Dear design office,

We sell robot tooling from a catalogue to small machine shops that load their lathes and mills with a robot. They ask us for an air-driven parallel gripper that is normally closed: if the air fails, it must not drop the part. We expect to sell 400 a year.

At 0.5 MPa it should carry a 1.3 kg part, held by friction of 0.2 with a safety factor of 4, which takes about 130 N at each jaw. Each jaw should travel 12 mm, both in step about one centre line, in no more than 0.15 s a stroke. Customers bolt on their own fingers, which reach up to 70 mm past the jaws at that pressure. With the air vented, it should still hold 0.2 kg with the same friction and safety. It must open on any supply from 0.3 to 0.7 MPa.

It works among dust and fine chips, at 10 to 50 °C, and isn't washed down. With its jaws it should stay within 165 mm long, 110 mm wide and 62 mm high, and weigh no more than 1.5 kg.

It has to fit what our customers already own:
- robot plates with four M6 screws on 40 x 24 mm, at the rear;
- side brackets with two M6 screws 40 mm apart, on either of two opposite faces;
- fingers with two M6 screws 12 mm apart;
- M5 air fittings;
- magnetic switches whose clamp needs a 14 mm channel and four M3 threads on 12 x 22 mm.

Our own shop turns, mills, saws, grinds and laser-cuts. Suppliers nearby do castings, forgings, extrusions, mouldings, pressings, springs, printed parts, heat treatment and coatings, and we buy standard bearings, seals and fasteners.

Kind regards,
Product manager, robot tooling

**Design reasoning**

**What the grip has to survive**

Holding 1.3 kg takes 1.3 x 9.81 x 4 / (2 x 0.2) = 128 N a jaw. Holding 0.2 kg without air takes 20 N. The hardest case for the guides is a 70 mm finger; the hardest for the spring is opening at 0.3 MPa. 

**From air to two jaws in step**

1. **One cylinder on the centre line, with two bell-cranks.** Two opposed cylinders could push the jaws directly, but need two sets of seals, two springs and a gear to keep step. A 45 degree wedge needs only one cylinder, but slides under load. With friction of 0.1 it passes on 82 % of the force, so the spring's net 41 N when closed becomes 17 N a jaw, short of 20. The levers roll, and their ratio rises to 1.24 at both ends of the stroke, which helps where the spring is weakest.

2. **Lever arms of 16.5 mm and a piston stroke of 13 mm.** Each lever swings 21.5 degrees either side of the middle, so a jaw moves 2 x 16.5 x sin 21.5° = 12.1 mm. The forked inner arms are half-lapped and share one pin in the rod's clevis, which keeps the jaws in step.

3. **A 32 mm bore.** A 25 mm piston gives 147 N at 0.3 MPa, against 114 N of spring and about 30 N of seal friction, so it would hardly open. A 32 mm piston gives 241 N. Closing at 0.5 MPa, air gives 325 N on the piston's area round the 14 mm rod and the spring adds 92 N at mid-stroke: 417 / 2 = 208 N a jaw, or about 180 N after friction.

4. **A spring round the rod.** At 3.3 N/mm and 60 mm free, it pushes with 71 N closed and 114 N open. Less friction, the closed jaws keep (71 - 30) / 2 x 1.24 = 25 N each. A spring that held 1.3 kg would need about 236 N closed and 279 N open, more than the piston has at 0.3 MPa.

**Long fingers on short guides**

5. **Ball guides.** A 70 mm finger puts the grip 118 mm ahead of the lever's roller. On plain slides with bearing points 35 mm apart and friction of 0.1, rubbing takes 2 x 0.1 x 118 / 35 = 0.67 of the grip, and 180 N falls to 108 N. Balls avoid that.

6. **One rail and two carriages a jaw, interleaved.** Side by side, each jaw would have room for one carriage, with the whole tilting moment inside its 21.8 mm body. Instead, each jaw's slide reaches back under the other's finger, and its carriages stand 35 mm apart. At the strongest grip at 0.5 MPa, 235 N, each carries 235 x 118 / 35 = 790 N, against a static rating of 1,960 N. A single rail for each jaw leaves no second guide to fight it.

7. **Jaws of 16MnCr5, hardened where they're loaded.** The finger is 6 x 20 mm. Its weakest place is the root, where only 11.4 mm of its width stands over the jaw's own slide: 235 N x 98 mm / 68.4 mm³ = 337 MPa, before any stress concentration. The roots have 1 mm radii inside the hardened case, which ends short of the threads.

**Levers that roll under load**

8. **Four hardened 8 mm rollers** run in the forks and in the jaws' notches. Levers are carburised 16MnCr5, ground where the rollers bear. At mid-stroke a roller's centre is only 0.3 mm from that of the fork's round root, so the root is ground flush with the flanks.

9. **Needle bearings on 8 mm shafts.** At 0.7 MPa the fork and arm load a pivot with at most 306 + 353 = 660 N. The shaft is held on both sides of the lever, across a 13.4 mm pocket. At worst it bends with 660 x 13.4 / 4 = 2.2 N m, or 44 MPa. A screwed cap holds its upper end and lets it out for service.

**Air, seals and switches**

10. **An extruded barrel.** The profile brings the switch channel, its ribs and the port flat. The rear port opens into a relief, and the piston seal stops short of the front one, so it never crosses a hole.

11. **A piston in two pieces** shuts in a magnet for the switches and an acetal guide ring. From 20 to 50 °C a 32 mm acetal ring grows 0.08 mm more than the bore, which is all its play, so it's split.

12. **Rubber pads end both strokes.** Each gives 0.3 mm before metal meets metal. They are open rings, so air reaches the whole piston face.

13. **No cables.** Two M5 ports take the robot's tubes: the rear opens, the front closes. Venting lets the spring close the jaws.

**Keeping chips off the balls**

14. **A stainless plate with sliding wipers.** An acetal wiper rides on each finger and laps its window by 1.35 mm at the ends of the stroke. Foam presses it against the plate. Side blocks close the slot's ends and have bays for the rails and slides.

**Making 400 a year**

- Housing: turned from 6061-T6 bar, milled, hard anodised. The turned diameter leaves four lips that locate the side blocks.
- Barrel: 6063-T6 extrusion, sawn, bored, drilled, honed and anodised. Drilling comes before honing, so the bore has no burrs.
- Piston, magnet holder and rear cover: turned 6061-T6, anodised. Side blocks: milled from the same alloy.
- Rod and spring seat: turned stainless 303. The seat keeps the spring off the housing's aluminium.
- Pivot caps: turned free-cutting steel. Rod bush: turned phosphor bronze. Guide ring: turned acetal.
- Levers and jaws: milled, hardened, ground. Rollers and shafts: 100Cr6, turned, hardened, ground.
- Wipers, foam seals, pads and dust plate: laser-cut from sheet.
- Bought: rails, carriages, needle bearings, seals, magnet, pins, screws and retaining ring. The spring is coiled, with ground ends.

**Putting it together**

1. Press in the bush; add rod seal, spring seat, front pad and O-ring.
2. Pin two rollers in the clevis and slide the rod in from the front. Its flats stop it turning.
3. Fit the barrel with four M4 screws, then drop in the spring.
4. Build the piston and set it on the spring. Its M5 x 25 screw reaches 23.2 mm into the rod and the spring needs 21.5 mm of compression, so it catches two turns while the spring is free. It draws the spring down, and lets it out at a seal change, once heat has softened its thread locker.
5. Fit the rear cover and its ring.
6. Press a needle bearing into each lever and pin the roller in its arm. Lower each lever beside the rod, slide its fork onto its roller, push in the shaft and screw down the cap.
7. Screw down the rails, run on the carriages, then set the nested jaws over the rollers and screw them down.
8. Fit side blocks, foam seals, wipers and dust plate. Grease everything that rolls or slides on the way; taking off the dust plate gives access to the guides later.

**Check against the brief**

- 130 N a jaw, 1.3 kg at 0.5 MPa: met by calculation, 180 N at mid-stroke, the weakest point.
- 12 mm travel, in step: met, 12.1 mm.
- 0.15 s a stroke: to be tested; 13 mm at 100 mm/s is 0.13 s.
- 70 mm fingers: guides met at 0.5 MPa. The finger's root is to be tested: I estimate 540 MPa at its corner at that pressure, against a fatigue limit near 1,000.
- 0.2 kg without air: to be tested with the next point's check valve fitted, as 25 N rests on estimated friction and the spring must also suck air in through that valve. It equals 0.25 kg closed, and about 0.3 kg at mid-stroke.
- No dropped part if the air fails: missed at 1.3 kg, which weighs 12.8 N, while the closed jaws carry only 2 x 0.2 x 25 = 10 N without air. Before release, every gripper must get a pilot check valve at its front port, which the model below lacks, with a hand vent to open before anyone takes off the rear cover; stroke time, opening at 0.3 MPa and how long the trapped air holds 1.3 kg must be tested with it fitted. The valve is still to be chosen. Of the spring's net 41 N when closed, 0.2 kg needs 20 x 2 / 1.24 = 32 N, so the valve may hold back 9 N at most: on the 650 mm² round the rod, it must let air in at 0.013 MPa or less. Its pilot must open it from 0.3 MPa.
- Opening from 0.3 MPa: to be tested with the check valve; without it, about 95 N is left over by calculation.
- Size: met, 148 x 96 x 56 mm of the 165 x 110 x 62 mm allowed, without the check valve, which must stay within the 110 mm of width too.
- Mass: met without the check valve, 1.3 kg by the pieces' volumes and densities against 1.5 kg; the valve and its vent must fit into the rest.
- Mounting, finger, port and switch patterns: met, with M6 on 40 x 24 mm at the rear and 40 mm apart on two opposite faces, M6 12 mm apart in the jaws, M5 ports, and a 14 mm channel with M3 on 12 x 22 mm.
- Dust, and 10 to 50 °C: to be tested. I claim no sealing class.
- 400 a year: not shown yet; the shop's hours for each gripper must be worked out against its capacity. There are no moulds or casting patterns; the barrel's profile needs an extrusion die.

The trade-offs I accept: the spring's fatigue margin is only about 1.2 without peening. Roller contact is an estimated 1,000 MPa at 0.7 MPa, and regreasing means taking off the dust plate, and for the levers the jaws too.

design.py (build123d, millimetres) builds the pieces and their assembly, and ends with product, the parts list, where each made piece names the folder of its shop programs. Its other words: bodies: what moves as one, the first standing still; joins: how the copies of a body hold; joints: a tree, each at 0 in the pose drawn; flexible: thin and springy; stops: copies that meet at the end of a range; loops: pins that close a linkage; springs: their two ends; cables: drawn only; order: each copy with the way it comes from, and how far; show: about six seconds of the product at work; stands: false if it is held, hung or bolted down; mounted: what a wall, door or bench holds; along: threaded on before the wire is fixed; yearly: how many are made in a year; spec: the ratings, loads, sizes and flows of such a product; drives: what moves each axis; tools: tool points with their payload. Part 1 of 2:

FILE: design.py
"""Pneumatic parallel gripper, normally closed: 32 mm bore, two bell-crank levers, two interleaved jaws on ball guides.

The cylinder axis runs along +Y toward the jaws, which travel along X. Stations (_Y) count from the joint of barrel and flange.
"""
from math import atan2, cos, degrees, radians, sin, sqrt, tan

from build123d import *


# Holes and edges
PITCH = {2: 0.4, 3: 0.5, 4: 0.7, 5: 0.8, 6: 1.0}  # ISO 261 coarse threads
CLEARANCE = {2: 2.4, 4: 4.5, 5: 5.5}  # ISO 273 medium
HEAD = {2: (3.8, 2, 1.5), 4: (7, 4, 3), 5: (8.5, 5, 4)}  # ISO 4762: head diameter, height, key
DRILL_POINT = 140
RUN_OUT = 1.6  # pitches of plain hole under a thread
REAM_STOCK, REAM_RUN_OUT = 0.2, 0.7
EDGE, LEAD_IN, ROOT_R = 0.3, 0.5, 0.5
SEAL_LEAD, SEAL_RAMP = 1.2, 0.45  # the 20 degree ramp that a seal passes: length, rise
CORD, GLAND_DEPTH, GLAND_WIDTH = 1.5, 1.2, 2  # static O-rings, squeezed 20 %
STATIC_FIT, RUN_FIT, PRESS_FIT = 0.05, 0.03, 0.02
STANDING = (Align.CENTER, Align.CENTER, Align.MIN)

# Barrel
BORE = 32
BARREL_L, BARREL_D, BARREL_FLATS = 57, 59, 47
RIB_X, PORT_X = 25, 27.5
CHANNEL_W, CHANNEL_R, CHANNEL_FILLET, BARREL_EDGE_R = 14, 20.5, 1, 0.5
TIE_PATTERN, TIE_M, TIE_L, TIE_THREAD = (28, 36), 4, 60, 8.8
CBORE_D, CBORE_DEPTH = 8, 4.6
MOUNT_M, REAR_PATTERN, REAR_THREAD = 6, (40, 24), 9
SWITCH_M, SWITCH_PATTERN, SWITCH_Y, SWITCH_THREAD = 3, (22, 12), -35.8, 4.5
PORT_M, PORT_THREAD, PORT_BORE, PORT_YS = 5, 6, 2, (-46.2, -9.5)  # M5 air ports, open and close
SEAT_D = 34
# The piston goes in from the rear and stops short of the front port; the rear port opens in a relief wider than the seal
RELIEF_D, RELIEF_L, RELIEF_RAMP = 33.1, 2.4, 1.6
RING_DEPTH, RING_T, RING_GROOVE_D, RING_GROOVE_W = 2, 1.5, 35.7, 1.6  # DIN 472, 34 x 1.5
RING_BACK, RING_TIP, RING_LUG, RING_EYE, RING_GAP, RING_TURN = 3.3, 2, 5.4, 2.5, 7, 150
LABEL_W, LABEL_L, LABEL_T, LABEL_R, LABEL_MARGIN = 27, 20.5, 0.1, 1.5, 1.2
REAR_Y = -BARREL_L

# Rear cover and cushion pads
COVER_T, COVER_PLAY, COVER_EDGE, NOSE_D, NOSE_L = 6, 0.1, 0.2, 31.6, 1.5
PAD_D, PAD_BORE, PAD_T, PAD_SINK, PAD_GAP, PAD_PLAY = 29.6, 26.2, 2, 1.7, 3, 0.2  # a pad gives by 15 %, and then metal meets metal
COVER_Y = REAR_Y + RING_DEPTH + RING_T
SEAT_Y = COVER_Y + COVER_T + COVER_PLAY
RELIEF_Y = SEAT_Y + RELIEF_L
REAR_PAD_Y = COVER_Y + COVER_T + NOSE_L - PAD_SINK

# Piston group
STROKE = 13
PISTON_D, PISTON_L = 31.7, 11
SEAL_ROOT_D, SEAL_W, SEAL_GROOVE_W, SEAL_AT, SEAL_SQUEEZE = 24, 3.25, 3.6, 3, 0.45
# The screw has two turns in the rod while the spring is still free: it draws the spring down, and lets it out again
PISTON_M, PISTON_SCREW_L, PISTON_CBORE_D, PISTON_CBORE_DEPTH, PISTON_WEB = 5, 25, 9, 3.8, 1.8
HOLDER_D, HOLDER_L, HOLDER_FLOOR, HOLDER_RIM_D, HOLDER_PLAY = 27.8, 16, 1.5, 31, 0.1
HOLDER_SINK, HOLDER_FIT = 2.7, 0.05  # pressed into the piston, so that magnet and guide ring are captive
MAGNET_D, MAGNET_BORE, MAGNET_L, STACK_PLAY = 31, 28, 4, 0.3
GUIDE_RING_L, GUIDE_RING_FIT, GUIDE_RING_GAP = 4, 0.08, 2
ROD_D, ROD_NECK_D, NECK_RING_BORE, ROD_THREAD, ROD_TIP = 14, 10, 9.5, 24.5, 4.5
# The head's flats hold the rod in the housing against the screw's torque, and its shoulder holds the spring until the cover is in
ROD_HEAD_D, ROD_HEAD_FLATS, ROD_HEAD_L = 17, 14.8, 8.8
CLEVIS_W, CLEVIS_DEPTH = 8.8, 12.5
PISTON_Y = REAR_PAD_Y + PAD_T
MAGNET_Y = PISTON_Y + PISTON_L
HOLDER_Y = MAGNET_Y - HOLDER_SINK
ROD_Y = PISTON_Y + PISTON_CBORE_DEPTH + PISTON_WEB  # the screw clamps the piston's web on the rod's end
ROD_NECK_L = HOLDER_Y + HOLDER_FLOOR + HOLDER_PLAY - ROD_Y

# Closing spring and rod gland
SPRING_D, SPRING_WIRE, SPRING_COILS, SPRING_FITTED, SPRING_FREE = 25.2, 2.2, 6, 38.5, 60
SPRING_POCKET_D, SPRING_SEAT_D, SPRING_SEAT_BORE, SPRING_SEAT_T = 25.8, 25.5, 15, 1
SEAT_NOSE_D, SEAT_NOSE_L = 19.6, 1.5  # the nose fills the gland's ramp, and keeps the seal's lip in the plain bore behind it
ROD_SEAL_D, ROD_SEAL_L, ROD_GLAND_L, LIP_T, LIP_SQUEEZE, LIP_RELIEF = 20, 4, 4.3, 0.8, 0.2, 0.3
BUSH_D, BUSH_L, BUSH_PLAY, ROD_HOLE_D = 18, 6, 0.05, 14.5  # pressing closes the bush by 0.03
SPRING_Y = HOLDER_Y + HOLDER_FLOOR
GLAND_Y = SPRING_Y + SPRING_FITTED + SPRING_SEAT_T
BUSH_Y = GLAND_Y + SEAT_NOSE_L + ROD_GLAND_L
FRONT_PAD_Y = HOLDER_Y + HOLDER_L + STROKE
SPIGOT_Y = FRONT_PAD_Y + PAD_T - PAD_SINK
SPIGOT_GROOVE_Y = -4.5

# Housing
FLANGE_D, FLANGE_FLATS, FLANGE_T, FLANGE_STEP_Y, FLANGE_FILLET = 74, 56, 13, 11.5, 1
FLANGE_HOLES, FLANGE_HOLE_Y, FLANGE_THREAD = 40, 6.3, 10
BODY_D, BODY_W, BODY_T, LIP_Y, FRONT_Y = 88, 72, 50, 23.5, 65
SLOT_W, SLOT_Y, RAIL_Y = 40, 48.5, 47.5  # the jaws' slot, and the rails' bed in its floor
POCKET_L, POCKET_W, POCKET_R, POCKET_Y = 68, 13.4, 5.5, 19.2  # long enough to lower a lever beside the rod and slide it on; its floor and walls then hold the hub
WELL_L, WELL_W, WELL_Y = 30, 15, 16.4  # for the rod's head and the forks
PIVOT_X, PIVOT_Y = 16.5, 28
AXIS_Z = FLANGE_FLATS / 2

# Pivot caps and shafts
CAP_D, CAP_PITCH, CAP_SINK, CAP_SLOT_W, CAP_SLOT_DEPTH = 28, 1, 0.4, 3, 2
CAP_THREAD_L, CAP_ROOT_D, CAP_NECK_D, CAP_SHOULDER_Z, CAP_BOSS_D = 4.6, 26.4, 20, 15.5, 15
CAP_TAP_DEPTH = CAP_SINK + CAP_THREAD_L + 2.8 * CAP_PITCH  # the tap's lead lies below the seated cap's thread
SHAFT_D, SHAFT_FIT, PIVOT_L, PIVOT_LEAD, PIVOT_SEAT = 8, 0.01, 30, 1, 7.6  # the shaft's chamfers stop on the ends of the reamed seats
NEEDLE_D, NEEDLE_L, NEEDLE_SINK, NEEDLE_LIP_D = 12, 12, 0.2, 9  # HK 0812-2RS, pressed onto a shoulder
CAP_Z = POCKET_W / 2
CAP_H = BODY_T / 2 - CAP_SINK - CAP_Z

# Levers, with a roller in the fork and one in the arm
HUB_D, HUB_L, ARM_T, ARM_W, ARM_L, ARM_FILLET = 17, 13.2, 11, 8, 16.5, 3.5
# At mid-stroke the roller fills the fork to its round root, so the root is ground too, flush with the flanks
FORK_W, FORK_T, FORK_L, FORK_ROOT, FORK_CORNER, LAP_PLAY = 13.4, 3.8, 19.5, 16.2, 1, 0.6
ROLLER_D, ROLLER_L, ROLLER_PLAY, ROLLER_SLOT_W, ROLLER_SLOT_AT = 8, 4.2, 0.2, 4.5, 12
# A pin slips through the near cheek and is pressed onto a shoulder in the far one, which lies on the anvil; the housing's walls shut it in
PIN_D, PIN_FIT, PIN_PLAY, PIN_VENT_D, DRIVE_PIN_L, ROLLER_PIN_L = 4, 0.01, 0.02, 2, 14, 10
SWING = degrees(atan2(STROKE / 2, PIVOT_X))
JAW_STROKE = 2 * ARM_L * sin(radians(SWING))
DRIVE_PIN_Y = PIVOT_Y - STROKE / 2
ROLLER_X, ROLLER_Y = PIVOT_X - JAW_STROKE / 2, PIVOT_Y + ARM_L * cos(radians(SWING))
ROD_L = DRIVE_PIN_Y + ROD_TIP - ROD_Y

# Ball guides, size MGN7H: each jaw has a rail of its own and two carriages. X counts from the middle of the closed gripper, for the right jaw
GUIDE_M, GUIDE_SCREW_L, GUIDE_H, GUIDE_CBORE_D = 2, 6, 8, 4.2
RAIL_W, RAIL_H, RAIL_CBORE_DEPTH, RAIL_PITCH, RAIL_EDGE = 7, 4.8, 2.3, 15, 0.2
RAIL_Z, RAIL_XS, RAIL_FIRST_X, RAIL_SCREWS, RAIL_THREAD = 10.2, (-34.5, 45.5), -27, 5, 4.2
CARRIAGE_L, CARRIAGE_BODY_L, CARRIAGE_W, CARRIAGE_LIFT, CARRIAGE_PATTERN, CARRIAGE_THREAD = 30.8, 21.8, 17, 1.5, (13, 12), 2.5
BALL_D, BALL_H, BALL_PLAY, CARRIAGE_PLAY = 1.5, 3.3, 0.02, 0.2
SHOULDER_R = 0.2  # the most that an MGN7 carriage allows in the corner of its locating shoulder
RAIL_HOLES = [RAIL_FIRST_X + k * RAIL_PITCH for k in range(RAIL_SCREWS)]
JAW_Y = RAIL_Y + GUIDE_H

# Jaws; a jaw's Y counts from its carriages. Its slide reaches back under the other jaw's finger
FINGER_X, FINGER_T, FINGER_W, FINGER_L = 14.5, 6, 20, 28
FINGER_M, FINGER_HOLES = 6, (17.5, 29.5)
FOOT_L, FOOT_W, FOOT_H, FOOT_R, FOOT_PLAY = 8.4, 23, 7.5, 1.5, 0.4
SLIDE_L, SLIDE_T, SLIDE_R = 54, 5.8, 3.5
TONGUE_L, TONGUE_H, TONGUE_PLAY, NOTCH_DEPTH = 17, 13.5, 0.3, 7.2
FINGER_R, TONGUE_R, JAW_CASE_Y = 1, 2, 12  # root radii of finger and foot, and of the tongue's ends; all lie in the case, which ends short of the threads
FINGER_MID = FINGER_X + FINGER_T / 2
CARRIAGE_XS = (FINGER_MID, -FINGER_MID)  # so each finger stands between the screws of a carriage
SLIDE_ZS = (RAIL_Z - CARRIAGE_W / 2, RAIL_Z + CARRIAGE_W / 2)
TONGUE_ZS = (TONGUE_PLAY - SLIDE_ZS[0], SLIDE_ZS[0])  # one flank lies against the jaw's own carriage, the other clears the opposite ones
SLIDE_HOLES = [(x + u * CARRIAGE_PATTERN[0] / 2, RAIL_Z + v * CARRIAGE_PATTERN[1] / 2) for x in CARRIAGE_XS for u in (1, -1) for v in (1, -1)]
SLIDE_SEAT = SLIDE_T - HEAD[GUIDE_M][1]

# Side blocks
BLOCK_T, BLOCK_FIT = 12, 0.1
BLOCK_M, BLOCK_SCREW_L, BLOCK_PATTERN, BLOCK_SCREW_Y, BLOCK_THREAD = 4, 16, (19.5, 20), 27.7, 9.7
DOWEL_D, DOWEL_L, DOWEL_Z = 4, 10, 12
BAY_R, BAY_Y, BAY_TOP_Z = 2.1, 47, 19.05
BAYS = ((56.8, 1.3, 10), (62.9, -2.5, 3.8))  # front, bottom and depth: for rail and carriage, and for the slide's end
WIPER_BAY_L, WIPER_BAY_W, WIPER_BAY_DEPTH, WIPER_BAY_R = 11.1, 26.6, 1.3, 2.2
BLOCK_L, BLOCK_W = FRONT_Y - FLANGE_T, SLOT_W - BLOCK_FIT

# Dust plate, wipers and jaw seals
PLATE_T, PLATE_L, PLATE_W, PLATE_END_W, PLATE_MID_L, PLATE_R = 0.8, 95.2, 46, 39, 72, 1.5
PLATE_M, PLATE_HOLE_D, PLATE_SCREW_L, PLATE_PATTERN, PLATE_THREAD = 3, 3.2, 6, (85, 33), 6  # ISO 273 fine
WINDOW_END_PLAY, WINDOW_SIDE_PLAY = 0.6, 0.5
WIPER_LAP, WIPER_W, WIPER_T, WIPER_R, WIPER_PLAY = 1.35, 26, 1, 2.5, 0.1  # 1.1 of the lap is left when a pad has given
JAW_SEAL_RIM, JAW_SEAL_T, JAW_SEAL_PLAY = 1.5, 1.5, 0.3  # it centres on the finger's root radius
WIPER_L = FINGER_T + 2 * (JAW_STROKE + WINDOW_END_PLAY + WIPER_LAP)
JAW_SEAL_Y = (JAW_Y + FOOT_H + FRONT_Y - WIPER_T - JAW_SEAL_T) / 2  # squeezed by a third between jaw and wiper


def point_length(d):
    """Height of the cone that a drill leaves."""
    return d / 2 / tan(radians(DRILL_POINT / 2))


def turned(outline):
    """A solid of revolution about Z from (radius, z) corners."""
    with BuildPart() as solid:
        with BuildSketch(Plane.XZ):
            with BuildLine():
                Polyline(*outline, close=True)
            make_face()
        revolve(axis=Axis.Z)
    return solid.part


def blind_hole(d, depth, drill, drilled, mouth):
    """A chamfered hole down from z = 0, with the rest of its pilot hole below."""
    return turned([(0, 0), (d / 2 + mouth, 0), (d / 2, -mouth), (d / 2, -depth), (drill / 2, -depth), (drill / 2, -drilled), (0, -drilled - point_length(drill))])


def tapped_hole(m, depth, mouth=EDGE):
    return blind_hole(m, depth, m - PITCH[m], depth + RUN_OUT * PITCH[m], mouth)


def reamed_hole(d, depth):
    return blind_hole(d, depth, round(d, 1) - REAM_STOCK, depth + REAM_RUN_OUT, EDGE)


def through_hole(d, length, mouth=EDGE):
    """Down from z = 0, chamfered at both ends."""
    return turned([(0, 0), (d / 2 + mouth, 0), (d / 2, -mouth), (d / 2, mouth - length), (d / 2 + mouth, -length), (0, -length)])


def pin_hole(length, width, fit):
    """Down from z = 0 through two cheeks: a slip fit, a press fit, the shoulder, and a hole to knock the pin out."""
    slip, press, vent = (PIN_D + PIN_PLAY) / 2, (PIN_D - fit) / 2, PIN_VENT_D / 2
    return turned([(0, 0), (slip + EDGE, 0), (slip, -EDGE), (slip, -width / 2), (press, -width / 2), (press, -length), (vent, -length), (vent, -width), (0, -width)])


def counterbored_hole(m, length):
    r, bore = CLEARANCE[m] / 2, CBORE_D / 2
    return turned([(0, 0), (bore + EDGE, 0), (bore, -EDGE), (bore, -CBORE_DEPTH), (r, -CBORE_DEPTH), (r, -length), (0, -length)])


def rims(part, d, z=None):
    """The round edges of diameter d, or those of them at height z."""
    return [e for e in part.edges().filter_by(GeomType.CIRCLE) if abs(2 * e.radius - d) < 1e-4 and (z is None or abs(e.arc_center.Z - z) < 1e-4)]


def sleeve(d, bore, length, edge=0.0, inner_edge=0.0):
    """A ring, or with no bore a pin, standing on z = 0, with its chamfers outside and inside."""
    with BuildPart() as ring:
        Cylinder(d / 2, length, align=STANDING)
        if bore:
            Hole(bore / 2)
        for rim, size in ((d, edge), (bore, inner_edge)):
            if size:
                chamfer(rims(ring, rim), size)
    return ring.part


def mouthed_slot(width, depth, mouth, root=0.0):
    """The section of a slot down from y = 0, with lead-in chamfers and a root radius."""
    with BuildSketch() as slot:
        Rectangle(width, depth, align=(Align.CENTER, Align.MAX))
        if root:
            fillet(slot.vertices().group_by(Axis.Y)[0], root)
        Trapezoid(width + 4 * mouth, 2 * mouth, 45, rotation=180)
    return slot.sketch


def face_at(origin, normal, x_dir):
    return Plane(origin=origin, x_dir=x_dir, z_dir=normal)


def across(y):
    """The plane square to the cylinder at station y, seen from the rear."""
    return Plane.XZ.offset(-y)


def barrel_section():
    """The extruded outline."""
    with BuildSketch() as section:
        Circle(BARREL_D / 2)
        with Locations(((PORT_X - RIB_X) / 2, 0)):
            Rectangle(PORT_X + RIB_X, BARREL_FLATS, mode=Mode.INTERSECT)
        Rectangle(RIB_X, CHANNEL_W, align=(Align.MAX, Align.CENTER), mode=Mode.SUBTRACT)
        Circle(CHANNEL_R)
        fillet([v for v in section.vertices() if abs(sqrt(v.X**2 + v.Y**2) - CHANNEL_R) < 0.01 and abs(abs(v.Y) - CHANNEL_W / 2) < 0.01], CHANNEL_FILLET)
        fillet([v for v in section.vertices() if sqrt(v.X**2 + v.Y**2) > RIB_X], BARREL_EDGE_R)
    return section.sketch


def make_barrel():
    r, seat, groove, ring_y = BORE / 2, SEAT_D / 2, RING_GROOVE_D / 2, REAR_Y + RING_DEPTH
    bore = turned([(0, REAR_Y), (seat + EDGE, REAR_Y), (seat, REAR_Y + EDGE), (seat, ring_y), (groove, ring_y), (groove, ring_y + RING_GROOVE_W),
                   (seat + SEAL_RAMP, ring_y + RING_GROOVE_W), (seat, ring_y + RING_GROOVE_W + SEAL_LEAD), (seat, SEAT_Y),
                   (RELIEF_D / 2, SEAT_Y), (RELIEF_D / 2, RELIEF_Y), (r, RELIEF_Y + RELIEF_RAMP), (r, -SEAL_LEAD), (r + SEAL_RAMP, 0), (0, 0)])
    with BuildPart() as barrel:
        with BuildSketch(across(0)):
            add(barrel_section())
        extrude(amount=BARREL_L)
        ends = barrel.edges().group_by(Axis.Y)
        chamfer(ends[0] + ends[-1], EDGE)
        add(bore, rotation=(-90, 0, 0), mode=Mode.SUBTRACT)
        with Locations(across(REAR_Y)):
            with GridLocations(*TIE_PATTERN, 2, 2):
                add(counterbored_hole(TIE_M, BARREL_L), mode=Mode.SUBTRACT)
            with GridLocations(*REAR_PATTERN, 2, 2):
                add(tapped_hole(MOUNT_M, REAR_THREAD, LEAD_IN), mode=Mode.SUBTRACT)
        with Locations(face_at((-RIB_X, SWITCH_Y, 0), (-1, 0, 0), (0, 0, 1))):
            with GridLocations(*SWITCH_PATTERN, 2, 2):
                add(tapped_hole(SWITCH_M, SWITCH_THREAD, 0.1), mode=Mode.SUBTRACT)
        with Locations(*[Plane.YZ.offset(PORT_X).location * Pos(y, 0) for y in PORT_YS]):
            add(tapped_hole(PORT_M, PORT_THREAD), mode=Mode.SUBTRACT)
            Hole(PORT_BORE / 2, PORT_X - r + 1)
    return barrel.part


def make_housing():
    spigot, groove = (BORE - STATIC_FIT) / 2, BORE / 2 - GLAND_DEPTH
    pocket, gland, bush, pad_y = SPRING_POCKET_D / 2, ROD_SEAL_D / 2, BUSH_D / 2, SPIGOT_Y + PAD_SINK
    rod_way = turned([(0, SPIGOT_Y), (PAD_D / 2, SPIGOT_Y), (PAD_D / 2, pad_y), (pocket + EDGE, pad_y), (pocket, pad_y + EDGE), (pocket, GLAND_Y),
                      (gland + SEAL_RAMP, GLAND_Y), (gland, GLAND_Y + SEAL_LEAD), (gland, BUSH_Y), (bush + EDGE, BUSH_Y), (bush, BUSH_Y + EDGE),
                      (bush, BUSH_Y + BUSH_L), (ROD_HOLE_D / 2, BUSH_Y + BUSH_L), (ROD_HOLE_D / 2, WELL_Y + 1), (0, WELL_Y + 1)])
    top, cap, core, boss = BODY_T / 2, CAP_D / 2, (CAP_D - CAP_PITCH) / 2, CAP_BOSS_D / 2
    cap_bore = turned([(0, top), (cap + EDGE, top), (cap, top - EDGE), (cap, top - CAP_TAP_DEPTH), (core, top - CAP_TAP_DEPTH), (core, CAP_SHOULDER_Z),
                       (boss + LEAD_IN, CAP_SHOULDER_Z), (boss, CAP_SHOULDER_Z - LEAD_IN), (boss, 0), (0, 0)])
    with BuildPart() as housing:
        # Flange with two mounting flats
        with BuildSketch(across(0)):
            Circle(FLANGE_D / 2)
            Rectangle(BODY_D, FLANGE_FLATS, mode=Mode.INTERSECT)
        extrude(amount=-FLANGE_STEP_Y)
        chamfer(housing.edges().group_by(Axis.Y)[0], LEAD_IN)
        chamfer(housing.edges().filter_by(Axis.X).group_by(Axis.Y)[-1], LEAD_IN)
        # Turned body, and the spigot that centres the barrel
        with BuildSketch() as body:
            with BuildLine():
                Polyline((0, FLANGE_STEP_Y), (FLANGE_D / 2, FLANGE_STEP_Y), (FLANGE_D / 2, FLANGE_T), (BODY_D / 2, FLANGE_T),
                         (BODY_D / 2, FRONT_Y - EDGE), (BODY_D / 2 - EDGE, FRONT_Y), (0, FRONT_Y), close=True)
            make_face()
            fillet(body.vertices().sort_by_distance((FLANGE_D / 2, FLANGE_T))[0], FLANGE_FILLET)
        revolve(axis=Axis.Y)
        with BuildSketch():
            with BuildLine():
                Polyline((0, SPIGOT_Y), (spigot - SEAL_RAMP, SPIGOT_Y), (spigot, SPIGOT_Y + SEAL_LEAD), (spigot, SPIGOT_GROOVE_Y), (groove, SPIGOT_GROOVE_Y),
                         (groove, SPIGOT_GROOVE_Y + GLAND_WIDTH), (spigot, SPIGOT_GROOVE_Y + GLAND_WIDTH), (spigot, 0), (0, 0), close=True)
            make_face()
        revolve(axis=Axis.Y)
        # Top and bottom faces; the sides, which leave four lips for the side blocks
        with BuildSketch(across(FLANGE_STEP_Y)):
            Rectangle(BODY_D + 2, BODY_D + 2)
            Rectangle(BODY_W, BODY_T, mode=Mode.SUBTRACT)
        extrude(amount=FLANGE_STEP_Y - LIP_Y, mode=Mode.SUBTRACT)
        with BuildSketch(across(LIP_Y)):
            Rectangle(BODY_D + 2, BODY_D + 2)
            Rectangle(BODY_D + 2, BODY_T, mode=Mode.SUBTRACT)
            with GridLocations(BODY_W + BLOCK_T, 0, 2, 1):
                Rectangle(BLOCK_T, SLOT_W)
        extrude(amount=LIP_Y - FRONT_Y, mode=Mode.SUBTRACT)
        # The broken edges at the rear corners of the top and bottom faces
        chamfer([e for e in housing.edges().filter_by(GeomType.LINE)
                 if abs(abs(e.center().Z) - top) < 0.01 and abs(e.center().X) > FLANGE_FLATS / 2 and FLANGE_T - 0.01 < e.center().Y < LIP_Y - 0.01], EDGE)
        # Slot for the jaws, bed whose two shoulders line up the rails, pocket for the levers and well for the rod's head
        for mouth_y, floor_y, width in ((FRONT_Y, SLOT_Y, SLOT_W), (SLOT_Y, RAIL_Y, 2 * RAIL_Z + RAIL_W)):
            with BuildSketch(face_at((0, mouth_y, 0), (-1, 0, 0), (0, 0, 1))):
                add(mouthed_slot(width, mouth_y - floor_y, EDGE))
            extrude(amount=BODY_D, both=True, mode=Mode.SUBTRACT)
        for length, width, floor_y in ((POCKET_L, POCKET_W, POCKET_Y), (WELL_L, WELL_W, WELL_Y)):
            with BuildSketch(across(RAIL_Y)):
                RectangleRounded(length, width, POCKET_R)
            extrude(amount=RAIL_Y - floor_y, mode=Mode.SUBTRACT)
            with BuildSketch(across(RAIL_Y)):
                RectangleRounded(length + 2 * EDGE, width + 2 * EDGE, POCKET_R + EDGE)
            extrude(amount=EDGE, taper=45, mode=Mode.SUBTRACT)
        with Locations(*[face_at((side * x, RAIL_Y, side * RAIL_Z), (0, 1, 0), (1, 0, 0)) for side in (1, -1) for x in RAIL_HOLES]):
            add(tapped_hole(GUIDE_M, RAIL_THREAD, RAIL_EDGE), mode=Mode.SUBTRACT)
        add(rod_way, rotation=(-90, 0, 0), mode=Mode.SUBTRACT)
        with Locations((0, PIVOT_Y, 0)), GridLocations(2 * PIVOT_X, 0, 2, 1):
            add(cap_bore, mode=Mode.SUBTRACT)
            with Locations((0, 0, -CAP_Z)):
                add(reamed_hole(SHAFT_D, PIVOT_SEAT), mode=Mode.SUBTRACT)
        with Locations(across(0)), GridLocations(*TIE_PATTERN, 2, 2):
            add(tapped_hole(TIE_M, TIE_THREAD), mode=Mode.SUBTRACT)
        # Mounting holes and the side blocks' holes
        for side in (1, -1):
            with Locations(face_at((0, FLANGE_HOLE_Y, side * FLANGE_FLATS / 2), (0, 0, side), (1, 0, 0))), GridLocations(FLANGE_HOLES, 0, 2, 1):
                add(tapped_hole(MOUNT_M, FLANGE_THREAD, LEAD_IN), mode=Mode.SUBTRACT)
            with Locations(face_at((side * BODY_W / 2, BLOCK_SCREW_Y, 0), (side, 0, 0), (0, 1, 0))):
                with Locations((0, DOWEL_Z)):
                    add(reamed_hole(DOWEL_D - PRESS_FIT, DOWEL_L / 2), mode=Mode.SUBTRACT)
                with GridLocations(*BLOCK_PATTERN, 2, 2):
                    add(tapped_hole(BLOCK_M, BLOCK_THREAD), mode=Mode.SUBTRACT)
    return housing.part


def make_side_block():
    """Its inner face is x = 0; y counts as in the housing."""
    with BuildPart() as block:
        with Locations((0, FLANGE_T, 0)):
            Box(BLOCK_T, BLOCK_L, BLOCK_W, align=(Align.MIN, Align.MIN, Align.CENTER))
        faces = block.edges().group_by(Axis.X)
        chamfer(faces[0] + faces[-1], EDGE)
        with Locations(face_at((BLOCK_T, BLOCK_SCREW_Y, 0), (1, 0, 0), (0, 1, 0))), GridLocations(*BLOCK_PATTERN, 2, 2):
            add(counterbored_hole(BLOCK_M, BLOCK_T), mode=Mode.SUBTRACT)
        with Locations(face_at((0, BLOCK_SCREW_Y, DOWEL_Z), (-1, 0, 0), (0, 1, 0))):
            add(reamed_hole(DOWEL_D + PRESS_FIT, DOWEL_L / 2 + LEAD_IN), mode=Mode.SUBTRACT)
        for front, bottom, depth in BAYS:
            with BuildSketch(Plane.YZ), Locations((BAY_Y, bottom)):
                RectangleRounded(front - BAY_Y, BAY_TOP_Z - bottom, BAY_R, align=Align.MIN)
            extrude(amount=depth, mode=Mode.SUBTRACT)
        with BuildSketch(across(FRONT_Y)):
            RectangleRounded(2 * WIPER_BAY_L, WIPER_BAY_W, WIPER_BAY_R)
        extrude(amount=WIPER_BAY_DEPTH, mode=Mode.SUBTRACT)
        with Locations(face_at(((PLATE_PATTERN[0] - BODY_W) / 2, FRONT_Y, 0), (0, 1, 0), (1, 0, 0))), GridLocations(0, PLATE_PATTERN[1], 1, 2):
            add(tapped_hole(PLATE_M, PLATE_THREAD), mode=Mode.SUBTRACT)
    return block.part


def make_pivot_cap():
    """M28 x 1; it stands on its boss."""
    boss, shoulder, under, start = CAP_BOSS_D - RUN_FIT, CAP_SHOULDER_Z - CAP_Z, CAP_H - CAP_THREAD_L, (CAP_D - CAP_ROOT_D) / 2
    with BuildPart() as cap:
        with BuildSketch(Plane.XZ):
            with BuildLine():
                Polyline((0, 0), (boss / 2, 0), (boss / 2, shoulder), (CAP_NECK_D / 2, shoulder), (CAP_NECK_D / 2, under - start), (CAP_ROOT_D / 2, under - start),
                         (CAP_D / 2, under), (CAP_D / 2, CAP_H), (0, CAP_H), close=True)
            make_face()
        revolve(axis=Axis.Z)
        chamfer(rims(cap, boss, 0) + rims(cap, CAP_D, CAP_H), EDGE)
        add(reamed_hole(SHAFT_D + PRESS_FIT, PIVOT_SEAT), rotation=(180, 0, 0), mode=Mode.SUBTRACT)
        with BuildSketch(Plane.XY.offset(CAP_H)):
            Rectangle(CAP_D + 2, CAP_SLOT_W)
        extrude(amount=-CAP_SLOT_DEPTH, mode=Mode.SUBTRACT)
    return cap.part


def make_rear_cover():
    d = SEAT_D - STATIC_FIT
    with BuildPart() as cover:
        Cylinder(d / 2, COVER_T, align=STANDING)
        chamfer(rims(cover, d, 0), EDGE)
        chamfer(rims(cover, d, COVER_T), COVER_EDGE)
        Cylinder(NOSE_D / 2, COVER_T + NOSE_L, align=STANDING)
        with BuildSketch(Plane.XZ), Locations((SEAT_D / 2, COVER_T / 2)):
            Rectangle(2 * GLAND_DEPTH, GLAND_WIDTH)
        revolve(axis=Axis.Z, mode=Mode.SUBTRACT)
        with Locations((0, 0, COVER_T + NOSE_L)):
            Hole(PAD_D / 2, PAD_SINK)
        chamfer(rims(cover, PAD_D, COVER_T + NOSE_L), COVER_EDGE)
    return cover.part


def make_piston():
    gland, recess, floor = ROD_NECK_D + 2 * GLAND_DEPTH, HOLDER_D - STATIC_FIT - HOLDER_FIT, PISTON_L - HOLDER_SINK
    with BuildPart() as piston:
        Cylinder(PISTON_D / 2, PISTON_L, align=STANDING)
        chamfer(rims(piston, PISTON_D), LEAD_IN)
        with BuildSketch(Plane.XZ), Locations((SEAL_ROOT_D / 2, SEAL_AT)):
            Rectangle(BORE - SEAL_ROOT_D, SEAL_GROOVE_W, align=Align.MIN)
        revolve(axis=Axis.Z, mode=Mode.SUBTRACT)
        with Locations(Plane.XY.rotated((180, 0, 0))):
            CounterBoreHole(CLEARANCE[PISTON_M] / 2, PISTON_CBORE_D / 2, PISTON_CBORE_DEPTH)
        with Locations((0, 0, PISTON_L)):
            Hole(recess / 2, HOLDER_SINK)
        with Locations((0, 0, floor)):
            CounterBoreHole(ROD_NECK_D / 2, gland / 2, GLAND_WIDTH, floor - PISTON_CBORE_DEPTH - PISTON_WEB)
        chamfer(rims(piston, recess, PISTON_L) + rims(piston, gland, floor), EDGE)
    return piston.part


def make_magnet_holder():
    d, seat = HOLDER_D - STATIC_FIT, HOLDER_SINK + MAGNET_L + GUIDE_RING_L + STACK_PLAY
    with BuildPart() as holder:
        Cylinder(d / 2, seat, align=STANDING)
        with Locations((0, 0, seat)):
            Cylinder(HOLDER_RIM_D / 2, HOLDER_L - seat, align=STANDING)
        with Locations((0, 0, HOLDER_L)):
            CounterBoreHole(ROD_NECK_D / 2, SPRING_POCKET_D / 2, HOLDER_L - HOLDER_FLOOR)
        chamfer(rims(holder, d, 0) + rims(holder, HOLDER_RIM_D, HOLDER_L) + rims(holder, SPRING_POCKET_D, HOLDER_L), EDGE)
        chamfer(rims(holder, ROD_NECK_D, HOLDER_FLOOR), LEAD_IN)
    return holder.part


def make_guide_ring():
    """Split, so that it doesn't grow tight in the bore when warm."""
    with BuildPart() as ring:
        add(sleeve(BORE - GUIDE_RING_FIT, HOLDER_D, GUIDE_RING_L, EDGE, LEAD_IN))
        Box(BORE, GUIDE_RING_GAP, GUIDE_RING_L, align=(Align.MIN, Align.CENTER, Align.MIN), mode=Mode.SUBTRACT)
    return ring.part


def make_piston_rod():
    """It stands on its neck; the drive pin goes in from -Y."""
    d, neck, shoulder = ROD_D - RUN_FIT, ROD_NECK_D - RUN_FIT, ROD_L - ROD_HEAD_L
    with BuildPart() as rod:
        with BuildSketch(Plane.XZ):
            with BuildLine():
                Polyline((0, 0), (neck / 2, 0), (neck / 2, ROD_NECK_L), (d / 2 - SEAL_RAMP, ROD_NECK_L), (d / 2, ROD_NECK_L + SEAL_LEAD), (d / 2, shoulder),
                         (ROD_HEAD_D / 2, shoulder), (ROD_HEAD_D / 2, ROD_L), (0, ROD_L), close=True)
            make_face()
        revolve(axis=Axis.Z)
        chamfer(rims(rod, neck, 0) + rims(rod, ROD_HEAD_D, shoulder), EDGE)
        chamfer(rims(rod, ROD_HEAD_D, ROD_L), LEAD_IN)
        Box(2 * ROD_HEAD_D, ROD_HEAD_FLATS, ROD_L, align=STANDING, mode=Mode.INTERSECT)
        add(tapped_hole(PISTON_M, ROD_THREAD), rotation=(180, 0, 0), mode=Mode.SUBTRACT)
        with BuildSketch(face_at((0, 0, ROD_L), (1, 0, 0), (0, 1, 0))):
            add(mouthed_slot(CLEVIS_W, CLEVIS_DEPTH, LEAD_IN))
        extrude(amount=ROD_HEAD_D, both=True, mode=Mode.SUBTRACT)
        with Locations(face_at((0, -ROD_HEAD_FLATS / 2, ROD_L - ROD_TIP), (0, -1, 0), (1, 0, 0))):
            add(pin_hole(DRIVE_PIN_L, ROD_HEAD_FLATS, PRESS_FIT), mode=Mode.SUBTRACT)
    return rod.part


def make_rod_bush():
    return sleeve(BUSH_D + 2 * PRESS_FIT, ROD_D + BUSH_PLAY, BUSH_L, LEAD_IN, EDGE)


def make_closing_spring():
    """3.3 N/mm: 70 N with the jaws closed, 113 N with them open. The wire swings between 435 and 710 MPa, a Goodman factor of 1.2 even unpeened."""
    return sleeve(SPRING_D, SPRING_D - 2 * SPRING_WIRE, SPRING_FITTED)


def make_spring_seat():
    with BuildPart() as seat:
        Cylinder(SPRING_SEAT_D / 2, SPRING_SEAT_T, align=STANDING)
        Cylinder(SEAT_NOSE_D / 2, SPRING_SEAT_T + SEAT_NOSE_L, align=STANDING)
        Hole(SPRING_SEAT_BORE / 2)
        chamfer(rims(seat, SEAT_NOSE_D, SPRING_SEAT_T + SEAT_NOSE_L) + rims(seat, SPRING_SEAT_D, SPRING_SEAT_T), EDGE)
    return seat.part


def make_cushion_pad():
    """An open ring: air passes the gap while the piston rests on it."""
    with BuildPart() as pad:
        with BuildSketch():
            Circle((PAD_D - PAD_PLAY) / 2)
            Circle(PAD_BORE / 2, mode=Mode.SUBTRACT)
            Rectangle(PAD_D, PAD_GAP, align=(Align.MIN, Align.CENTER), mode=Mode.SUBTRACT)
        extrude(amount=PAD_T)
    return pad.part


def arm_outline():
    """The hub and the roller's arm, which points along +Y."""
    with BuildSketch() as outline:
        Circle(HUB_D / 2)
        SlotCenterPoint((0, ARM_L / 2), (0, ARM_L), ARM_W)
        fillet([v for v in outline.vertices() if abs(sqrt(v.X**2 + v.Y**2) - HUB_D / 2) < 0.01 and v.Y > 1], ARM_FILLET)
    return outline.sketch


def fork_waist():
    """The centre of the round that joins the hub to the fork's head."""
    near, far = HUB_D / 2 + ARM_FILLET, FORK_W / 2 + ARM_FILLET
    u = (near**2 - far**2 + FORK_ROOT**2) / (2 * FORK_ROOT)
    return Vector(-u, sqrt(near**2 - u**2))


def fork_outline():
    """The hub and the fork, which points along -X; its waist clears the rod when the jaws are open."""
    waist, head, hub, half = fork_waist(), Vector(-FORK_ROOT, 0), HUB_D / 2, FORK_W / 2
    on_hub, on_head = waist.normalized() * hub, head + (waist - head).normalized() * half
    with BuildSketch() as outline:
        with BuildLine():
            RadiusArc((hub, 0), on_hub, -hub)
            RadiusArc(on_hub, on_head, ARM_FILLET)
            RadiusArc(on_head, (-FORK_ROOT, half), -half)
            Polyline((-FORK_ROOT, half), (-FORK_L, half), (-FORK_L, 0))
            mirror(about=Plane.XZ)
        make_face()
        fillet([v for v in outline.vertices().group_by(Axis.X)[0] if abs(v.Y) > 1], FORK_CORNER)
    return outline.sketch


def hub_with(outline, low, high):
    """The hub at its full length, and what stands out of it between two heights, with a radius at each root."""
    with BuildPart() as limb:
        with BuildSketch():
            add(outline)
        extrude(amount=HUB_L / 2, both=True)
        with BuildSketch(Plane.XZ), Locations((HUB_D / 2, high), (HUB_D / 2, low - HUB_L)):
            RectangleRounded(FORK_L, HUB_L, ROOT_R, align=Align.MIN)
        revolve(axis=Axis.Z, mode=Mode.SUBTRACT)
    return limb.part


def make_lever():
    top, seat, lip = HUB_L / 2, (NEEDLE_D - PRESS_FIT) / 2, NEEDLE_LIP_D / 2
    shoulder = top - NEEDLE_SINK - NEEDLE_L
    bearing_seat = turned([(0, top), (seat + EDGE, top), (seat, top - EDGE), (seat, shoulder), (lip, shoulder), (lip, -top), (0, -top)])
    with BuildPart() as lever:
        add(hub_with(arm_outline(), -ARM_T / 2, ARM_T / 2))
        # The fork lies above the middle, and laps the other lever's in the rod's clevis
        add(hub_with(fork_outline(), LAP_PLAY / 2, LAP_PLAY / 2 + FORK_T))
        chamfer(rims(lever, HUB_D, top) + rims(lever, HUB_D, -top), LEAD_IN)
        with BuildSketch():
            SlotCenterPoint((-FORK_L, 0), (-FORK_ROOT, 0), ROLLER_D)
            with Locations((-FORK_L, 0)):
                Trapezoid(ROLLER_D + 4 * LEAD_IN, 2 * LEAD_IN, 45, rotation=-90)
        extrude(amount=HUB_L, both=True, mode=Mode.SUBTRACT)
        add(bearing_seat, mode=Mode.SUBTRACT)
        with BuildSketch(Plane.YZ):
            SlotCenterPoint((ARM_L, 0), (ROLLER_SLOT_AT, 0), ROLLER_SLOT_W)
        extrude(amount=ARM_W, both=True, mode=Mode.SUBTRACT)
        with Locations((0, ARM_L, ARM_T / 2)):
            add(pin_hole(ROLLER_PIN_L, ARM_T, PIN_FIT), mode=Mode.SUBTRACT)
    return lever.part


def make_roller():
    return sleeve(ROLLER_D - RUN_FIT, PIN_D + RUN_FIT, ROLLER_L, EDGE)


def make_pivot_shaft():
    """A push fit, shut in by its cap: it lifts out when a lever is changed."""
    return sleeve(SHAFT_D - SHAFT_FIT, 0, PIVOT_L, PIVOT_LEAD)


def slide_outline():
    """In X and Z: the strip over the carriages, which widens in a cutter's arc to the middle, over the tongue."""
    end, (under, edge) = SLIDE_L / 2, TONGUE_ZS
    step = ROLLER_X - TONGUE_L / 2 - sqrt(SLIDE_R**2 - (SLIDE_R - edge + under) ** 2)
    with BuildSketch() as outline:
        Polygon((-end, SLIDE_ZS[1]), (-end, edge), (step, edge), (step, under), (end, under), (end, SLIDE_ZS[1]), align=None)
        with Locations((step, edge - SLIDE_R)):
            Circle(SLIDE_R, mode=Mode.SUBTRACT)
    return outline.sketch


def make_jaw():
    with BuildPart() as jaw:
        with Locations((0, 0, TONGUE_ZS[0])):
            Box(SLIDE_L, SLIDE_T, SLIDE_ZS[1] - TONGUE_ZS[0], align=(Align.CENTER, Align.MIN, Align.MIN))
        # The tongue passes between the carriages and the lever's cheeks; the roller bears on the flanks of its notch
        with BuildSketch(Plane.XY.offset(TONGUE_ZS[0])), Locations((ROLLER_X, 0)):
            Rectangle(TONGUE_L, TONGUE_H, align=(Align.CENTER, Align.MAX))
            with Locations((0, -TONGUE_H)):
                add(mouthed_slot(ROLLER_D, NOTCH_DEPTH, EDGE, ROOT_R), rotation=180, mode=Mode.SUBTRACT)
        extrude(amount=TONGUE_ZS[1] - TONGUE_ZS[0])
        fillet([e for e in jaw.edges() if abs(e.center().Y) < 0.01 and abs(e.center().X - ROLLER_X) < TONGUE_L / 2 + 0.01 and TONGUE_ZS[0] + 0.01 < e.center().Z < RAIL_Z], TONGUE_R)
        # The carriages' seat runs right up to the tongue's flank
        with BuildSketch(Plane.YZ), Locations((0, TONGUE_ZS[1])):
            RectangleRounded(TONGUE_H, CARRIAGE_W, SHOULDER_R, align=(Align.MAX, Align.MIN))
        extrude(amount=SLIDE_L, both=True, mode=Mode.SUBTRACT)
        with BuildSketch(across(SLIDE_T)):
            add(slide_outline())
        extrude(amount=SLIDE_T + TONGUE_H, mode=Mode.INTERSECT)
        # The foot stands on the slide and, once the pad under it is cut away, overhangs the other jaw's
        with BuildSketch(across(SLIDE_T)), Locations((FINGER_MID, 0)):
            Rectangle(FOOT_L + 3 * FINGER_R, FOOT_W + 3 * FINGER_R)
        extrude(amount=FINGER_R)
        with BuildSketch(across(SLIDE_T)), Locations((FINGER_MID, 0)):
            RectangleRounded(FOOT_L, FOOT_W, FOOT_R)
        extrude(amount=SLIDE_T - FOOT_H)
        fillet(jaw.faces().filter_by(Plane.XZ).sort_by(Axis.Y)[-2].inner_wires()[0].edges(), FINGER_R)
        with BuildSketch(Plane.YZ), Locations((SLIDE_T + FOOT_PLAY, TONGUE_ZS[0])):
            RectangleRounded(SLIDE_T, FOOT_W, ROOT_R, align=Align.MAX)
        extrude(amount=SLIDE_L, mode=Mode.SUBTRACT)
        with BuildSketch(across(FOOT_H)) as finger:
            with Locations((FINGER_MID, 0)):
                Rectangle(FINGER_T, FINGER_W)
            chamfer(finger.vertices(), LEAD_IN)
        extrude(amount=-FINGER_L)
        chamfer(jaw.edges().group_by(Axis.Y)[-1], LEAD_IN)
        fillet(jaw.faces().filter_by(Plane.XZ).sort_by(Axis.Y)[-2].inner_wires()[0].edges(), FINGER_R)
        with Locations(Plane.YZ.offset(FINGER_X + FINGER_T)), Locations(*[(y, 0) for y in FINGER_HOLES]):
            add(through_hole(FINGER_M, FINGER_T), mode=Mode.SUBTRACT)
        # Screw holes; the heads' seats open to the edge where they would leave only a skin
        with BuildSketch(across(SLIDE_SEAT)):
            for x, z in SLIDE_HOLES:
                with Locations((x, z)):
                    Circle(GUIDE_CBORE_D / 2)
                    if z > RAIL_Z or x < 0:
                        Rectangle(GUIDE_CBORE_D, GUIDE_CBORE_D, align=(Align.CENTER, Align.MIN if z > RAIL_Z else Align.MAX))
        extrude(amount=SLIDE_SEAT - FOOT_H, mode=Mode.SUBTRACT)
        with Locations(across(0)), Locations(*SLIDE_HOLES):
            Hole(CLEARANCE[GUIDE_M] / 2, SLIDE_T)
    return jaw.part


def make_wiper():
    with BuildPart() as wiper:
        with BuildSketch():
            RectangleRounded(WIPER_L, WIPER_W, WIPER_R)
            Rectangle(FINGER_T + 2 * WIPER_PLAY, FINGER_W + 2 * WIPER_PLAY, mode=Mode.SUBTRACT)
        extrude(amount=WIPER_T)
    return wiper.part


def make_jaw_seal():
    length, width = FINGER_T + 2 * JAW_SEAL_PLAY, FINGER_W + 2 * JAW_SEAL_PLAY
    with BuildPart() as seal:
        with BuildSketch():
            RectangleRounded(length + 2 * JAW_SEAL_RIM, width + 2 * JAW_SEAL_RIM, JAW_SEAL_RIM)
            RectangleRounded(length, width, LEAD_IN + JAW_SEAL_PLAY, mode=Mode.SUBTRACT)
        extrude(amount=JAW_SEAL_T)
    return seal.part


def make_dust_plate():
    with BuildPart() as plate:
        with BuildSketch() as blank:
            Rectangle(PLATE_L, PLATE_END_W)
            Rectangle(PLATE_MID_L, PLATE_W)
            fillet(blank.vertices(), PLATE_R)
            with GridLocations(2 * FINGER_MID + JAW_STROKE, 0, 2, 1):
                RectangleRounded(FINGER_T + JAW_STROKE + 2 * WINDOW_END_PLAY, FINGER_W + 2 * WINDOW_SIDE_PLAY, LEAD_IN, mode=Mode.SUBTRACT)
            with GridLocations(*PLATE_PATTERN, 2, 2):
                Circle(PLATE_HOLE_D / 2, mode=Mode.SUBTRACT)
        extrude(amount=PLATE_T)
    return plate.part


# Bought parts

def make_cap_screw(m, length):
    d, height, key = HEAD[m]
    with BuildPart() as screw:
        add(turned([(0, -length), (0.38 * m, -length), (m / 2, 0.12 * m - length), (m / 2, 0), (d / 2, 0), (d / 2, 0.9 * height), (d / 2 - 0.1 * height, height), (0, height)]))
        with BuildSketch(Plane.XY.offset(height)):
            RegularPolygon(key / 2, 6, major_radius=False)
        extrude(amount=-0.55 * height, mode=Mode.SUBTRACT)
    return screw.part


def make_button_screw(length):
    """ISO 7380, M3."""
    d, height, rim, key = 5.7, 1.65, 0.25, 2
    with BuildPart() as screw:
        with BuildSketch(Plane.XZ):
            with BuildLine():
                Polyline((0.7 * key, height), (0, height), (0, -length), (0.38 * PLATE_M, -length), (PLATE_M / 2, 0.12 * PLATE_M - length), (PLATE_M / 2, 0), (d / 2, 0), (d / 2, rim))
                RadiusArc((d / 2, rim), (0.7 * key, height), -PLATE_M)
            make_face()
        revolve(axis=Axis.Z)
        with BuildSketch(Plane.XY.offset(height)):
            RegularPolygon(key / 2, 6, major_radius=False)
        extrude(amount=-1, mode=Mode.SUBTRACT)
    return screw.part


def ball_rows(d):
    """The section of a guide's two loaded rows of balls, across its rail."""
    with BuildSketch() as rows:
        with Locations((0, BALL_H)), GridLocations(RAIL_W + 2 * CARRIAGE_PLAY, 0, 2, 1):
            Circle(d / 2)
    return rows.sketch


def make_rail():
    """It lies on z = 0, along X."""
    with BuildPart() as rail:
        with BuildSketch(Plane.YZ.offset(RAIL_XS[0])) as section:
            Rectangle(RAIL_W, RAIL_H, align=(Align.CENTER, Align.MIN))
            chamfer(section.vertices(), RAIL_EDGE)
            add(ball_rows(BALL_D + 2 * BALL_PLAY), mode=Mode.SUBTRACT)
        extrude(amount=RAIL_XS[1] - RAIL_XS[0])
        with Locations(*[(x, 0, RAIL_H) for x in RAIL_HOLES]):
            CounterBoreHole(CLEARANCE[GUIDE_M] / 2, GUIDE_CBORE_D / 2, RAIL_CBORE_DEPTH)
    return rail.part


def make_carriage():
    """A steel body between two end caps, which turn the balls round; z = 0 is the rail's underside."""
    with BuildPart() as carriage:
        for length, inset in ((CARRIAGE_BODY_L, 0), (CARRIAGE_L, CARRIAGE_PLAY)):
            with BuildSketch(Plane.YZ) as section:
                with Locations((0, CARRIAGE_LIFT)):
                    Rectangle(CARRIAGE_W - 2 * inset, GUIDE_H - CARRIAGE_LIFT - inset, align=(Align.CENTER, Align.MIN))
                chamfer(section.vertices().group_by(Axis.Y)[-1], LEAD_IN)
                Rectangle(RAIL_W + 2 * CARRIAGE_PLAY, 2 * (RAIL_H + CARRIAGE_PLAY), mode=Mode.SUBTRACT)
                if not inset:
                    add(ball_rows(BALL_D))
            extrude(amount=length / 2, both=True)
        with Locations((0, 0, GUIDE_H)), GridLocations(*CARRIAGE_PATTERN, 2, 2):
            add(tapped_hole(GUIDE_M, CARRIAGE_THREAD, RAIL_EDGE), mode=Mode.SUBTRACT)
    return carriage.part


def make_o_ring(bore):
    with BuildPart() as ring:
        Torus((bore + CORD) / 2, CORD / 2)
    return ring.part


def make_piston_seal():
    height = (BORE - SEAL_ROOT_D) / 2 + SEAL_SQUEEZE
    with BuildPart() as seal:
        with BuildSketch(Plane.XZ), Locations((SEAL_ROOT_D / 2 + height / 2, 0)):
            SlotOverall(height, SEAL_W)
        revolve(axis=Axis.Z)
    return seal.part


def make_rod_seal():
    """A U-cup: its lips, on z = 0, face the chamber, and only the inner lip's edge touches the rod."""
    inner, outer, web = ROD_D / 2, ROD_SEAL_D / 2, ROD_SEAL_L / 2
    with BuildPart() as seal:
        with BuildSketch(Plane.XZ):
            with BuildLine():
                Polyline((inner + LIP_RELIEF, 0), (inner + LIP_T, 0), (inner + LIP_T + LIP_RELIEF, web), (outer - LIP_T, web), (outer - LIP_T + LIP_SQUEEZE, 0),
                         (outer + LIP_SQUEEZE, 0), (outer, web), (outer, ROD_SEAL_L), (inner + LIP_RELIEF, ROD_SEAL_L), (inner + LIP_RELIEF, web),
                         (inner - LIP_SQUEEZE, LIP_T / 2), close=True)
            make_face()
        revolve(axis=Axis.Z)
    return seal.part


def make_retaining_ring():
    r, lug_r = RING_GROOVE_D / 2, SEAT_D / 2 - RING_LUG / 2
    lug_y = (RING_GAP + RING_LUG) / 2
    lugs = [(sqrt(lug_r**2 - lug_y**2), side * lug_y) for side in (1, -1)]
    with BuildPart() as ring:
        with BuildSketch():
            Circle(r)
            with Locations(((RING_BACK - RING_TIP) / 2, 0)):
                Circle(r - (RING_BACK + RING_TIP) / 2, mode=Mode.SUBTRACT)
            Rectangle(r + 1, RING_GAP + RING_LUG, align=(Align.MIN, Align.CENTER), mode=Mode.SUBTRACT)
            with Locations(*lugs):
                Circle(RING_LUG / 2)
                Circle(RING_EYE / 2, mode=Mode.SUBTRACT)
        extrude(amount=RING_T)
    return ring.part

def make_label():
    with BuildPart() as label:
        with BuildSketch():
            RectangleRounded(LABEL_W, LABEL_L, LABEL_R)
        extrude(amount=LABEL_T)
    return label.part


MIDDLE = Location((0, 0, AXIS_Z))
SIDES = [MIDDLE, MIDDLE * Rot(0, 180, 0)]  # right, left
PIVOTS = [MIDDLE * Pos(x, PIVOT_Y, 0) for x in (PIVOT_X, -PIVOT_X)]
RAILS = [side * Pos(0, RAIL_Y, RAIL_Z) * Rot(-90, 0, 0) for side in SIDES]
LEVERS = [side * Pos(PIVOT_X, PIVOT_Y, 0) * Rot(0, 0, SWING) for side in SIDES]
ROLLERS = [place * Pos(0, ARM_L, -ROLLER_L / 2) for place in LEVERS] + [side * Pos(0, DRIVE_PIN_Y, ROLLER_PLAY / 2) for side in SIDES]  # in the arms, in the forks


def station(y, x=0.0, z=0.0):
    """Places a piece's Z along the cylinder, toward the jaws."""
    return MIDDLE * Pos(x, y, z) * Rot(-90, 0, 0)


def corners(pattern):
    return [(u * pattern[0] / 2, v * pattern[1] / 2) for u in (1, -1) for v in (1, -1)]


if __name__ == "__main__":
    side_block, pivot_cap, lever, roller, jaw = make_side_block(), make_pivot_cap(), make_lever(), make_roller(), make_jaw()
    pivot_shaft, pad, wiper, jaw_seal, rail, carriage = make_pivot_shaft(), make_cushion_pad(), make_wiper(), make_jaw_seal(), make_rail(), make_carriage()
    tie_screw, block_screw, plate_screw = make_cap_screw(TIE_M, TIE_L), make_cap_screw(BLOCK_M, BLOCK_SCREW_L), make_button_screw(PLATE_SCREW_L)
    guide_screw, needle_bearing = make_cap_screw(GUIDE_M, GUIDE_SCREW_L), sleeve(NEEDLE_D, SHAFT_D, NEEDLE_L, LEAD_IN, EDGE)
    roller_pin, dowel = sleeve(PIN_D, 0, ROLLER_PIN_L, LEAD_IN), sleeve(DOWEL_D, 0, DOWEL_L, 0.1 * DOWEL_D)
    assembly = Compound(children=[
        MIDDLE * make_housing(),  # Housing-1
        MIDDLE * make_barrel(),  # Barrel-1
        *[station(REAR_Y + CBORE_DEPTH, x, z) * Rot(180, 0, 0) * tie_screw for x, z in corners(TIE_PATTERN)],  # Barrel screw
        MIDDLE * Pos(0, REAR_Y + LABEL_MARGIN + LABEL_L / 2, BARREL_FLATS / 2) * make_label(),  # Label-1
        station(REAR_Y + RING_DEPTH) * Rot(0, 0, -RING_TURN) * make_retaining_ring(),  # Retaining ring-1
        station(COVER_Y) * make_rear_cover(),  # Rear cover-1
        station(COVER_Y + COVER_T / 2) * make_o_ring(SEAT_D - 2 * CORD),  # Cover O-ring-1
        station(SPIGOT_GROOVE_Y + GLAND_WIDTH / 2) * make_o_ring(BORE - 2 * CORD),  # Spigot O-ring-1
        *[station(y) * pad for y in (REAR_PAD_Y, FRONT_PAD_Y)],  # Cushion pad
        station(PISTON_Y) * make_piston(),  # Piston-1
        station(PISTON_Y + SEAL_AT + SEAL_GROOVE_W / 2) * make_piston_seal(),  # Piston seal-1
        station(HOLDER_Y - GLAND_WIDTH / 2) * make_o_ring(NECK_RING_BORE),  # Piston O-ring-1
        station(PISTON_Y + PISTON_CBORE_DEPTH) * Rot(180, 0, 0) * make_cap_screw(PISTON_M, PISTON_SCREW_L),  # Piston screw-1
        station(HOLDER_Y) * make_magnet_holder(),  # Magnet holder-1
        station(MAGNET_Y) * sleeve(MAGNET_D, MAGNET_BORE, MAGNET_L),  # Magnet-1
        station(MAGNET_Y + MAGNET_L + STACK_PLAY / 2) * make_guide_ring(),  # Guide ring-1
        station(ROD_Y) * make_piston_rod(),  # Piston rod-1
        MIDDLE * Pos(0, DRIVE_PIN_Y, ROD_HEAD_FLATS / 2 - DRIVE_PIN_L) * sleeve(PIN_D, 0, DRIVE_PIN_L, LEAD_IN),  # Drive pin-1
        station(SPRING_Y) * make_closing_spring(),  # Closing spring-1
        station(GLAND_Y - SPRING_SEAT_T) * make_spring_seat(),  # Spring seat-1
        station(BUSH_Y - ROD_SEAL_L) * make_rod_seal(),  # Rod seal-1
        station(BUSH_Y) * make_rod_bush(),  # Rod bush-1
        *[place * Pos(0, 0, CAP_Z) * pivot_cap for place in PIVOTS],  # Pivot cap
        *[place * Pos(0, 0, -PIVOT_L / 2) * pivot_shaft for place in PIVOTS],  # Pivot shaft
        *[place * lever for place in LEVERS],  # Lever
        *[place * Pos(0, 0, HUB_L / 2 - NEEDLE_SINK - NEEDLE_L) * needle_bearing for place in LEVERS],  # Needle bearing
        *[place * roller for place in ROLLERS],  # Roller
        *[place * Pos(0, ARM_L, ARM_T / 2 - ROLLER_PIN_L) * roller_pin for place in LEVERS],  # Roller pin
        *[place * rail for place in RAILS],  # Guide rail
        *[place * Pos(x, 0, RAIL_H - RAIL_CBORE_DEPTH) * guide_screw for place in RAILS for x in RAIL_HOLES],  # Rail screw
        *[place * Pos(x, 0, 0) * carriage for place in RAILS for x in CARRIAGE_XS],  # Carriage
        *[side * Pos(0, JAW_Y, 0) * jaw for side in SIDES],  # Jaw
        *[side * Pos(x, JAW_Y + SLIDE_SEAT, z) * Rot(-90, 0, 0) * guide_screw for side in SIDES for x, z in SLIDE_HOLES],  # Jaw screw
        *[side * Pos(BODY_W / 2, 0, 0) * side_block for side in SIDES],  # Side block
        *[side * Pos((BODY_W - DOWEL_L) / 2, BLOCK_SCREW_Y, DOWEL_Z) * Rot(0, 90, 0) * dowel for side in SIDES],  # Dowel
        *[side * Pos(BODY_W / 2 + BLOCK_T - CBORE_DEPTH, BLOCK_SCREW_Y + y, z) * Rot(0, 90, 0) * block_screw for side in SIDES for y, z in corners(BLOCK_PATTERN)],  # Block screw
        *[side * Pos(FINGER_MID, JAW_SEAL_Y, 0) * Rot(-90, 0, 0) * jaw_seal for side in SIDES],  # Jaw seal
        *[side * Pos(FINGER_MID, FRONT_Y - WIPER_T, 0) * Rot(-90, 0, 0) * wiper for side in SIDES],  # Wiper
        station(FRONT_Y) * make_dust_plate(),  # Dust plate-1
        *[station(FRONT_Y + PLATE_T, x, z) * plate_screw for x, z in corners(PLATE_PATTERN)],  # Plate screw
    ])


def copies(name, *numbers):
    return [f"{name}-{n}" for n in numbers]


def share(name, count, n):
    """The copies on hand n, where each hand has count of them."""
    return copies(name, *range(count * (n - 1) + 1, count * n + 1))


def made(name, material, finish, **more):
    return {name: {"folder": name.lower().replace(" ", "_"), "material": material, "finish": finish, **more}}


def put(names, way, travel):
    return {"put": names, "from": way, "travel": travel}


REAR, FRONT, UP, LEFT = [0, -1, 0], [0, 1, 0], [0, 0, 1], [-1, 0, 0]
HANDS = [(1, "right", 1), (2, "left", -1)]  # copy number, name, sign of X
FORK_WAY = {s: [s * cos(radians(SWING)), sin(radians(SWING)), 0] for s in (1, -1)}
FORK_Z = {s: AXIS_Z + s * (LAP_PLAY + FORK_T) / 2 for s in (1, -1)}
ALUMINIUM, CASE_STEEL, BEARING_STEEL, STAINLESS = "aluminium 6061-T6", "case-hardening steel 16MnCr5", "bearing steel 100Cr6", "stainless steel 304"
BLACK_STEEL, NITRILE = {"finish": "blackened steel"}, {"material": "rubber NBR", "finish": "black rubber"}

product = {
    "name": "Pneumatic parallel gripper, 32 mm bore, normally closed",
    "yearly": 400,
    "pieces": {
        **made("Housing", ALUMINIUM, "#4b4a47 anodised aluminium", threads=[
            {"male": False, "d": CAP_D, "pitch": CAP_PITCH, "from": [x, PIVOT_Y, BODY_T / 2], "to": [x, PIVOT_Y, BODY_T / 2 - CAP_TAP_DEPTH]} for x in (PIVOT_X, -PIVOT_X)]),
        **made("Barrel", "aluminium 6063-T6", "aluminium"),
        **made("Side block", ALUMINIUM, "aluminium"),
        **made("Pivot cap", "free-cutting steel 11SMnPb30", "blackened steel", threads=[
            {"male": True, "d": CAP_D, "pitch": CAP_PITCH, "from": [0, 0, CAP_H - CAP_THREAD_L], "to": [0, 0, CAP_H]}]),
        **made("Rear cover", ALUMINIUM, "aluminium"),
        **made("Piston", ALUMINIUM, "aluminium"),
        **made("Magnet holder", ALUMINIUM, "aluminium"),
        **made("Guide ring", "acetal (POM)", "white plastic"),
        **made("Piston rod", "stainless steel 303", "stainless steel"),
        **made("Rod bush", "phosphor bronze", "bronze"),
        **made("Closing spring", "spring steel", "blackened steel"),
        **made("Spring seat", "stainless steel 303", "stainless steel"),
        **made("Cushion pad", "rubber NBR", "black rubber"),
        **made("Lever", CASE_STEEL, "steel"),
        **made("Roller", BEARING_STEEL, "steel"),
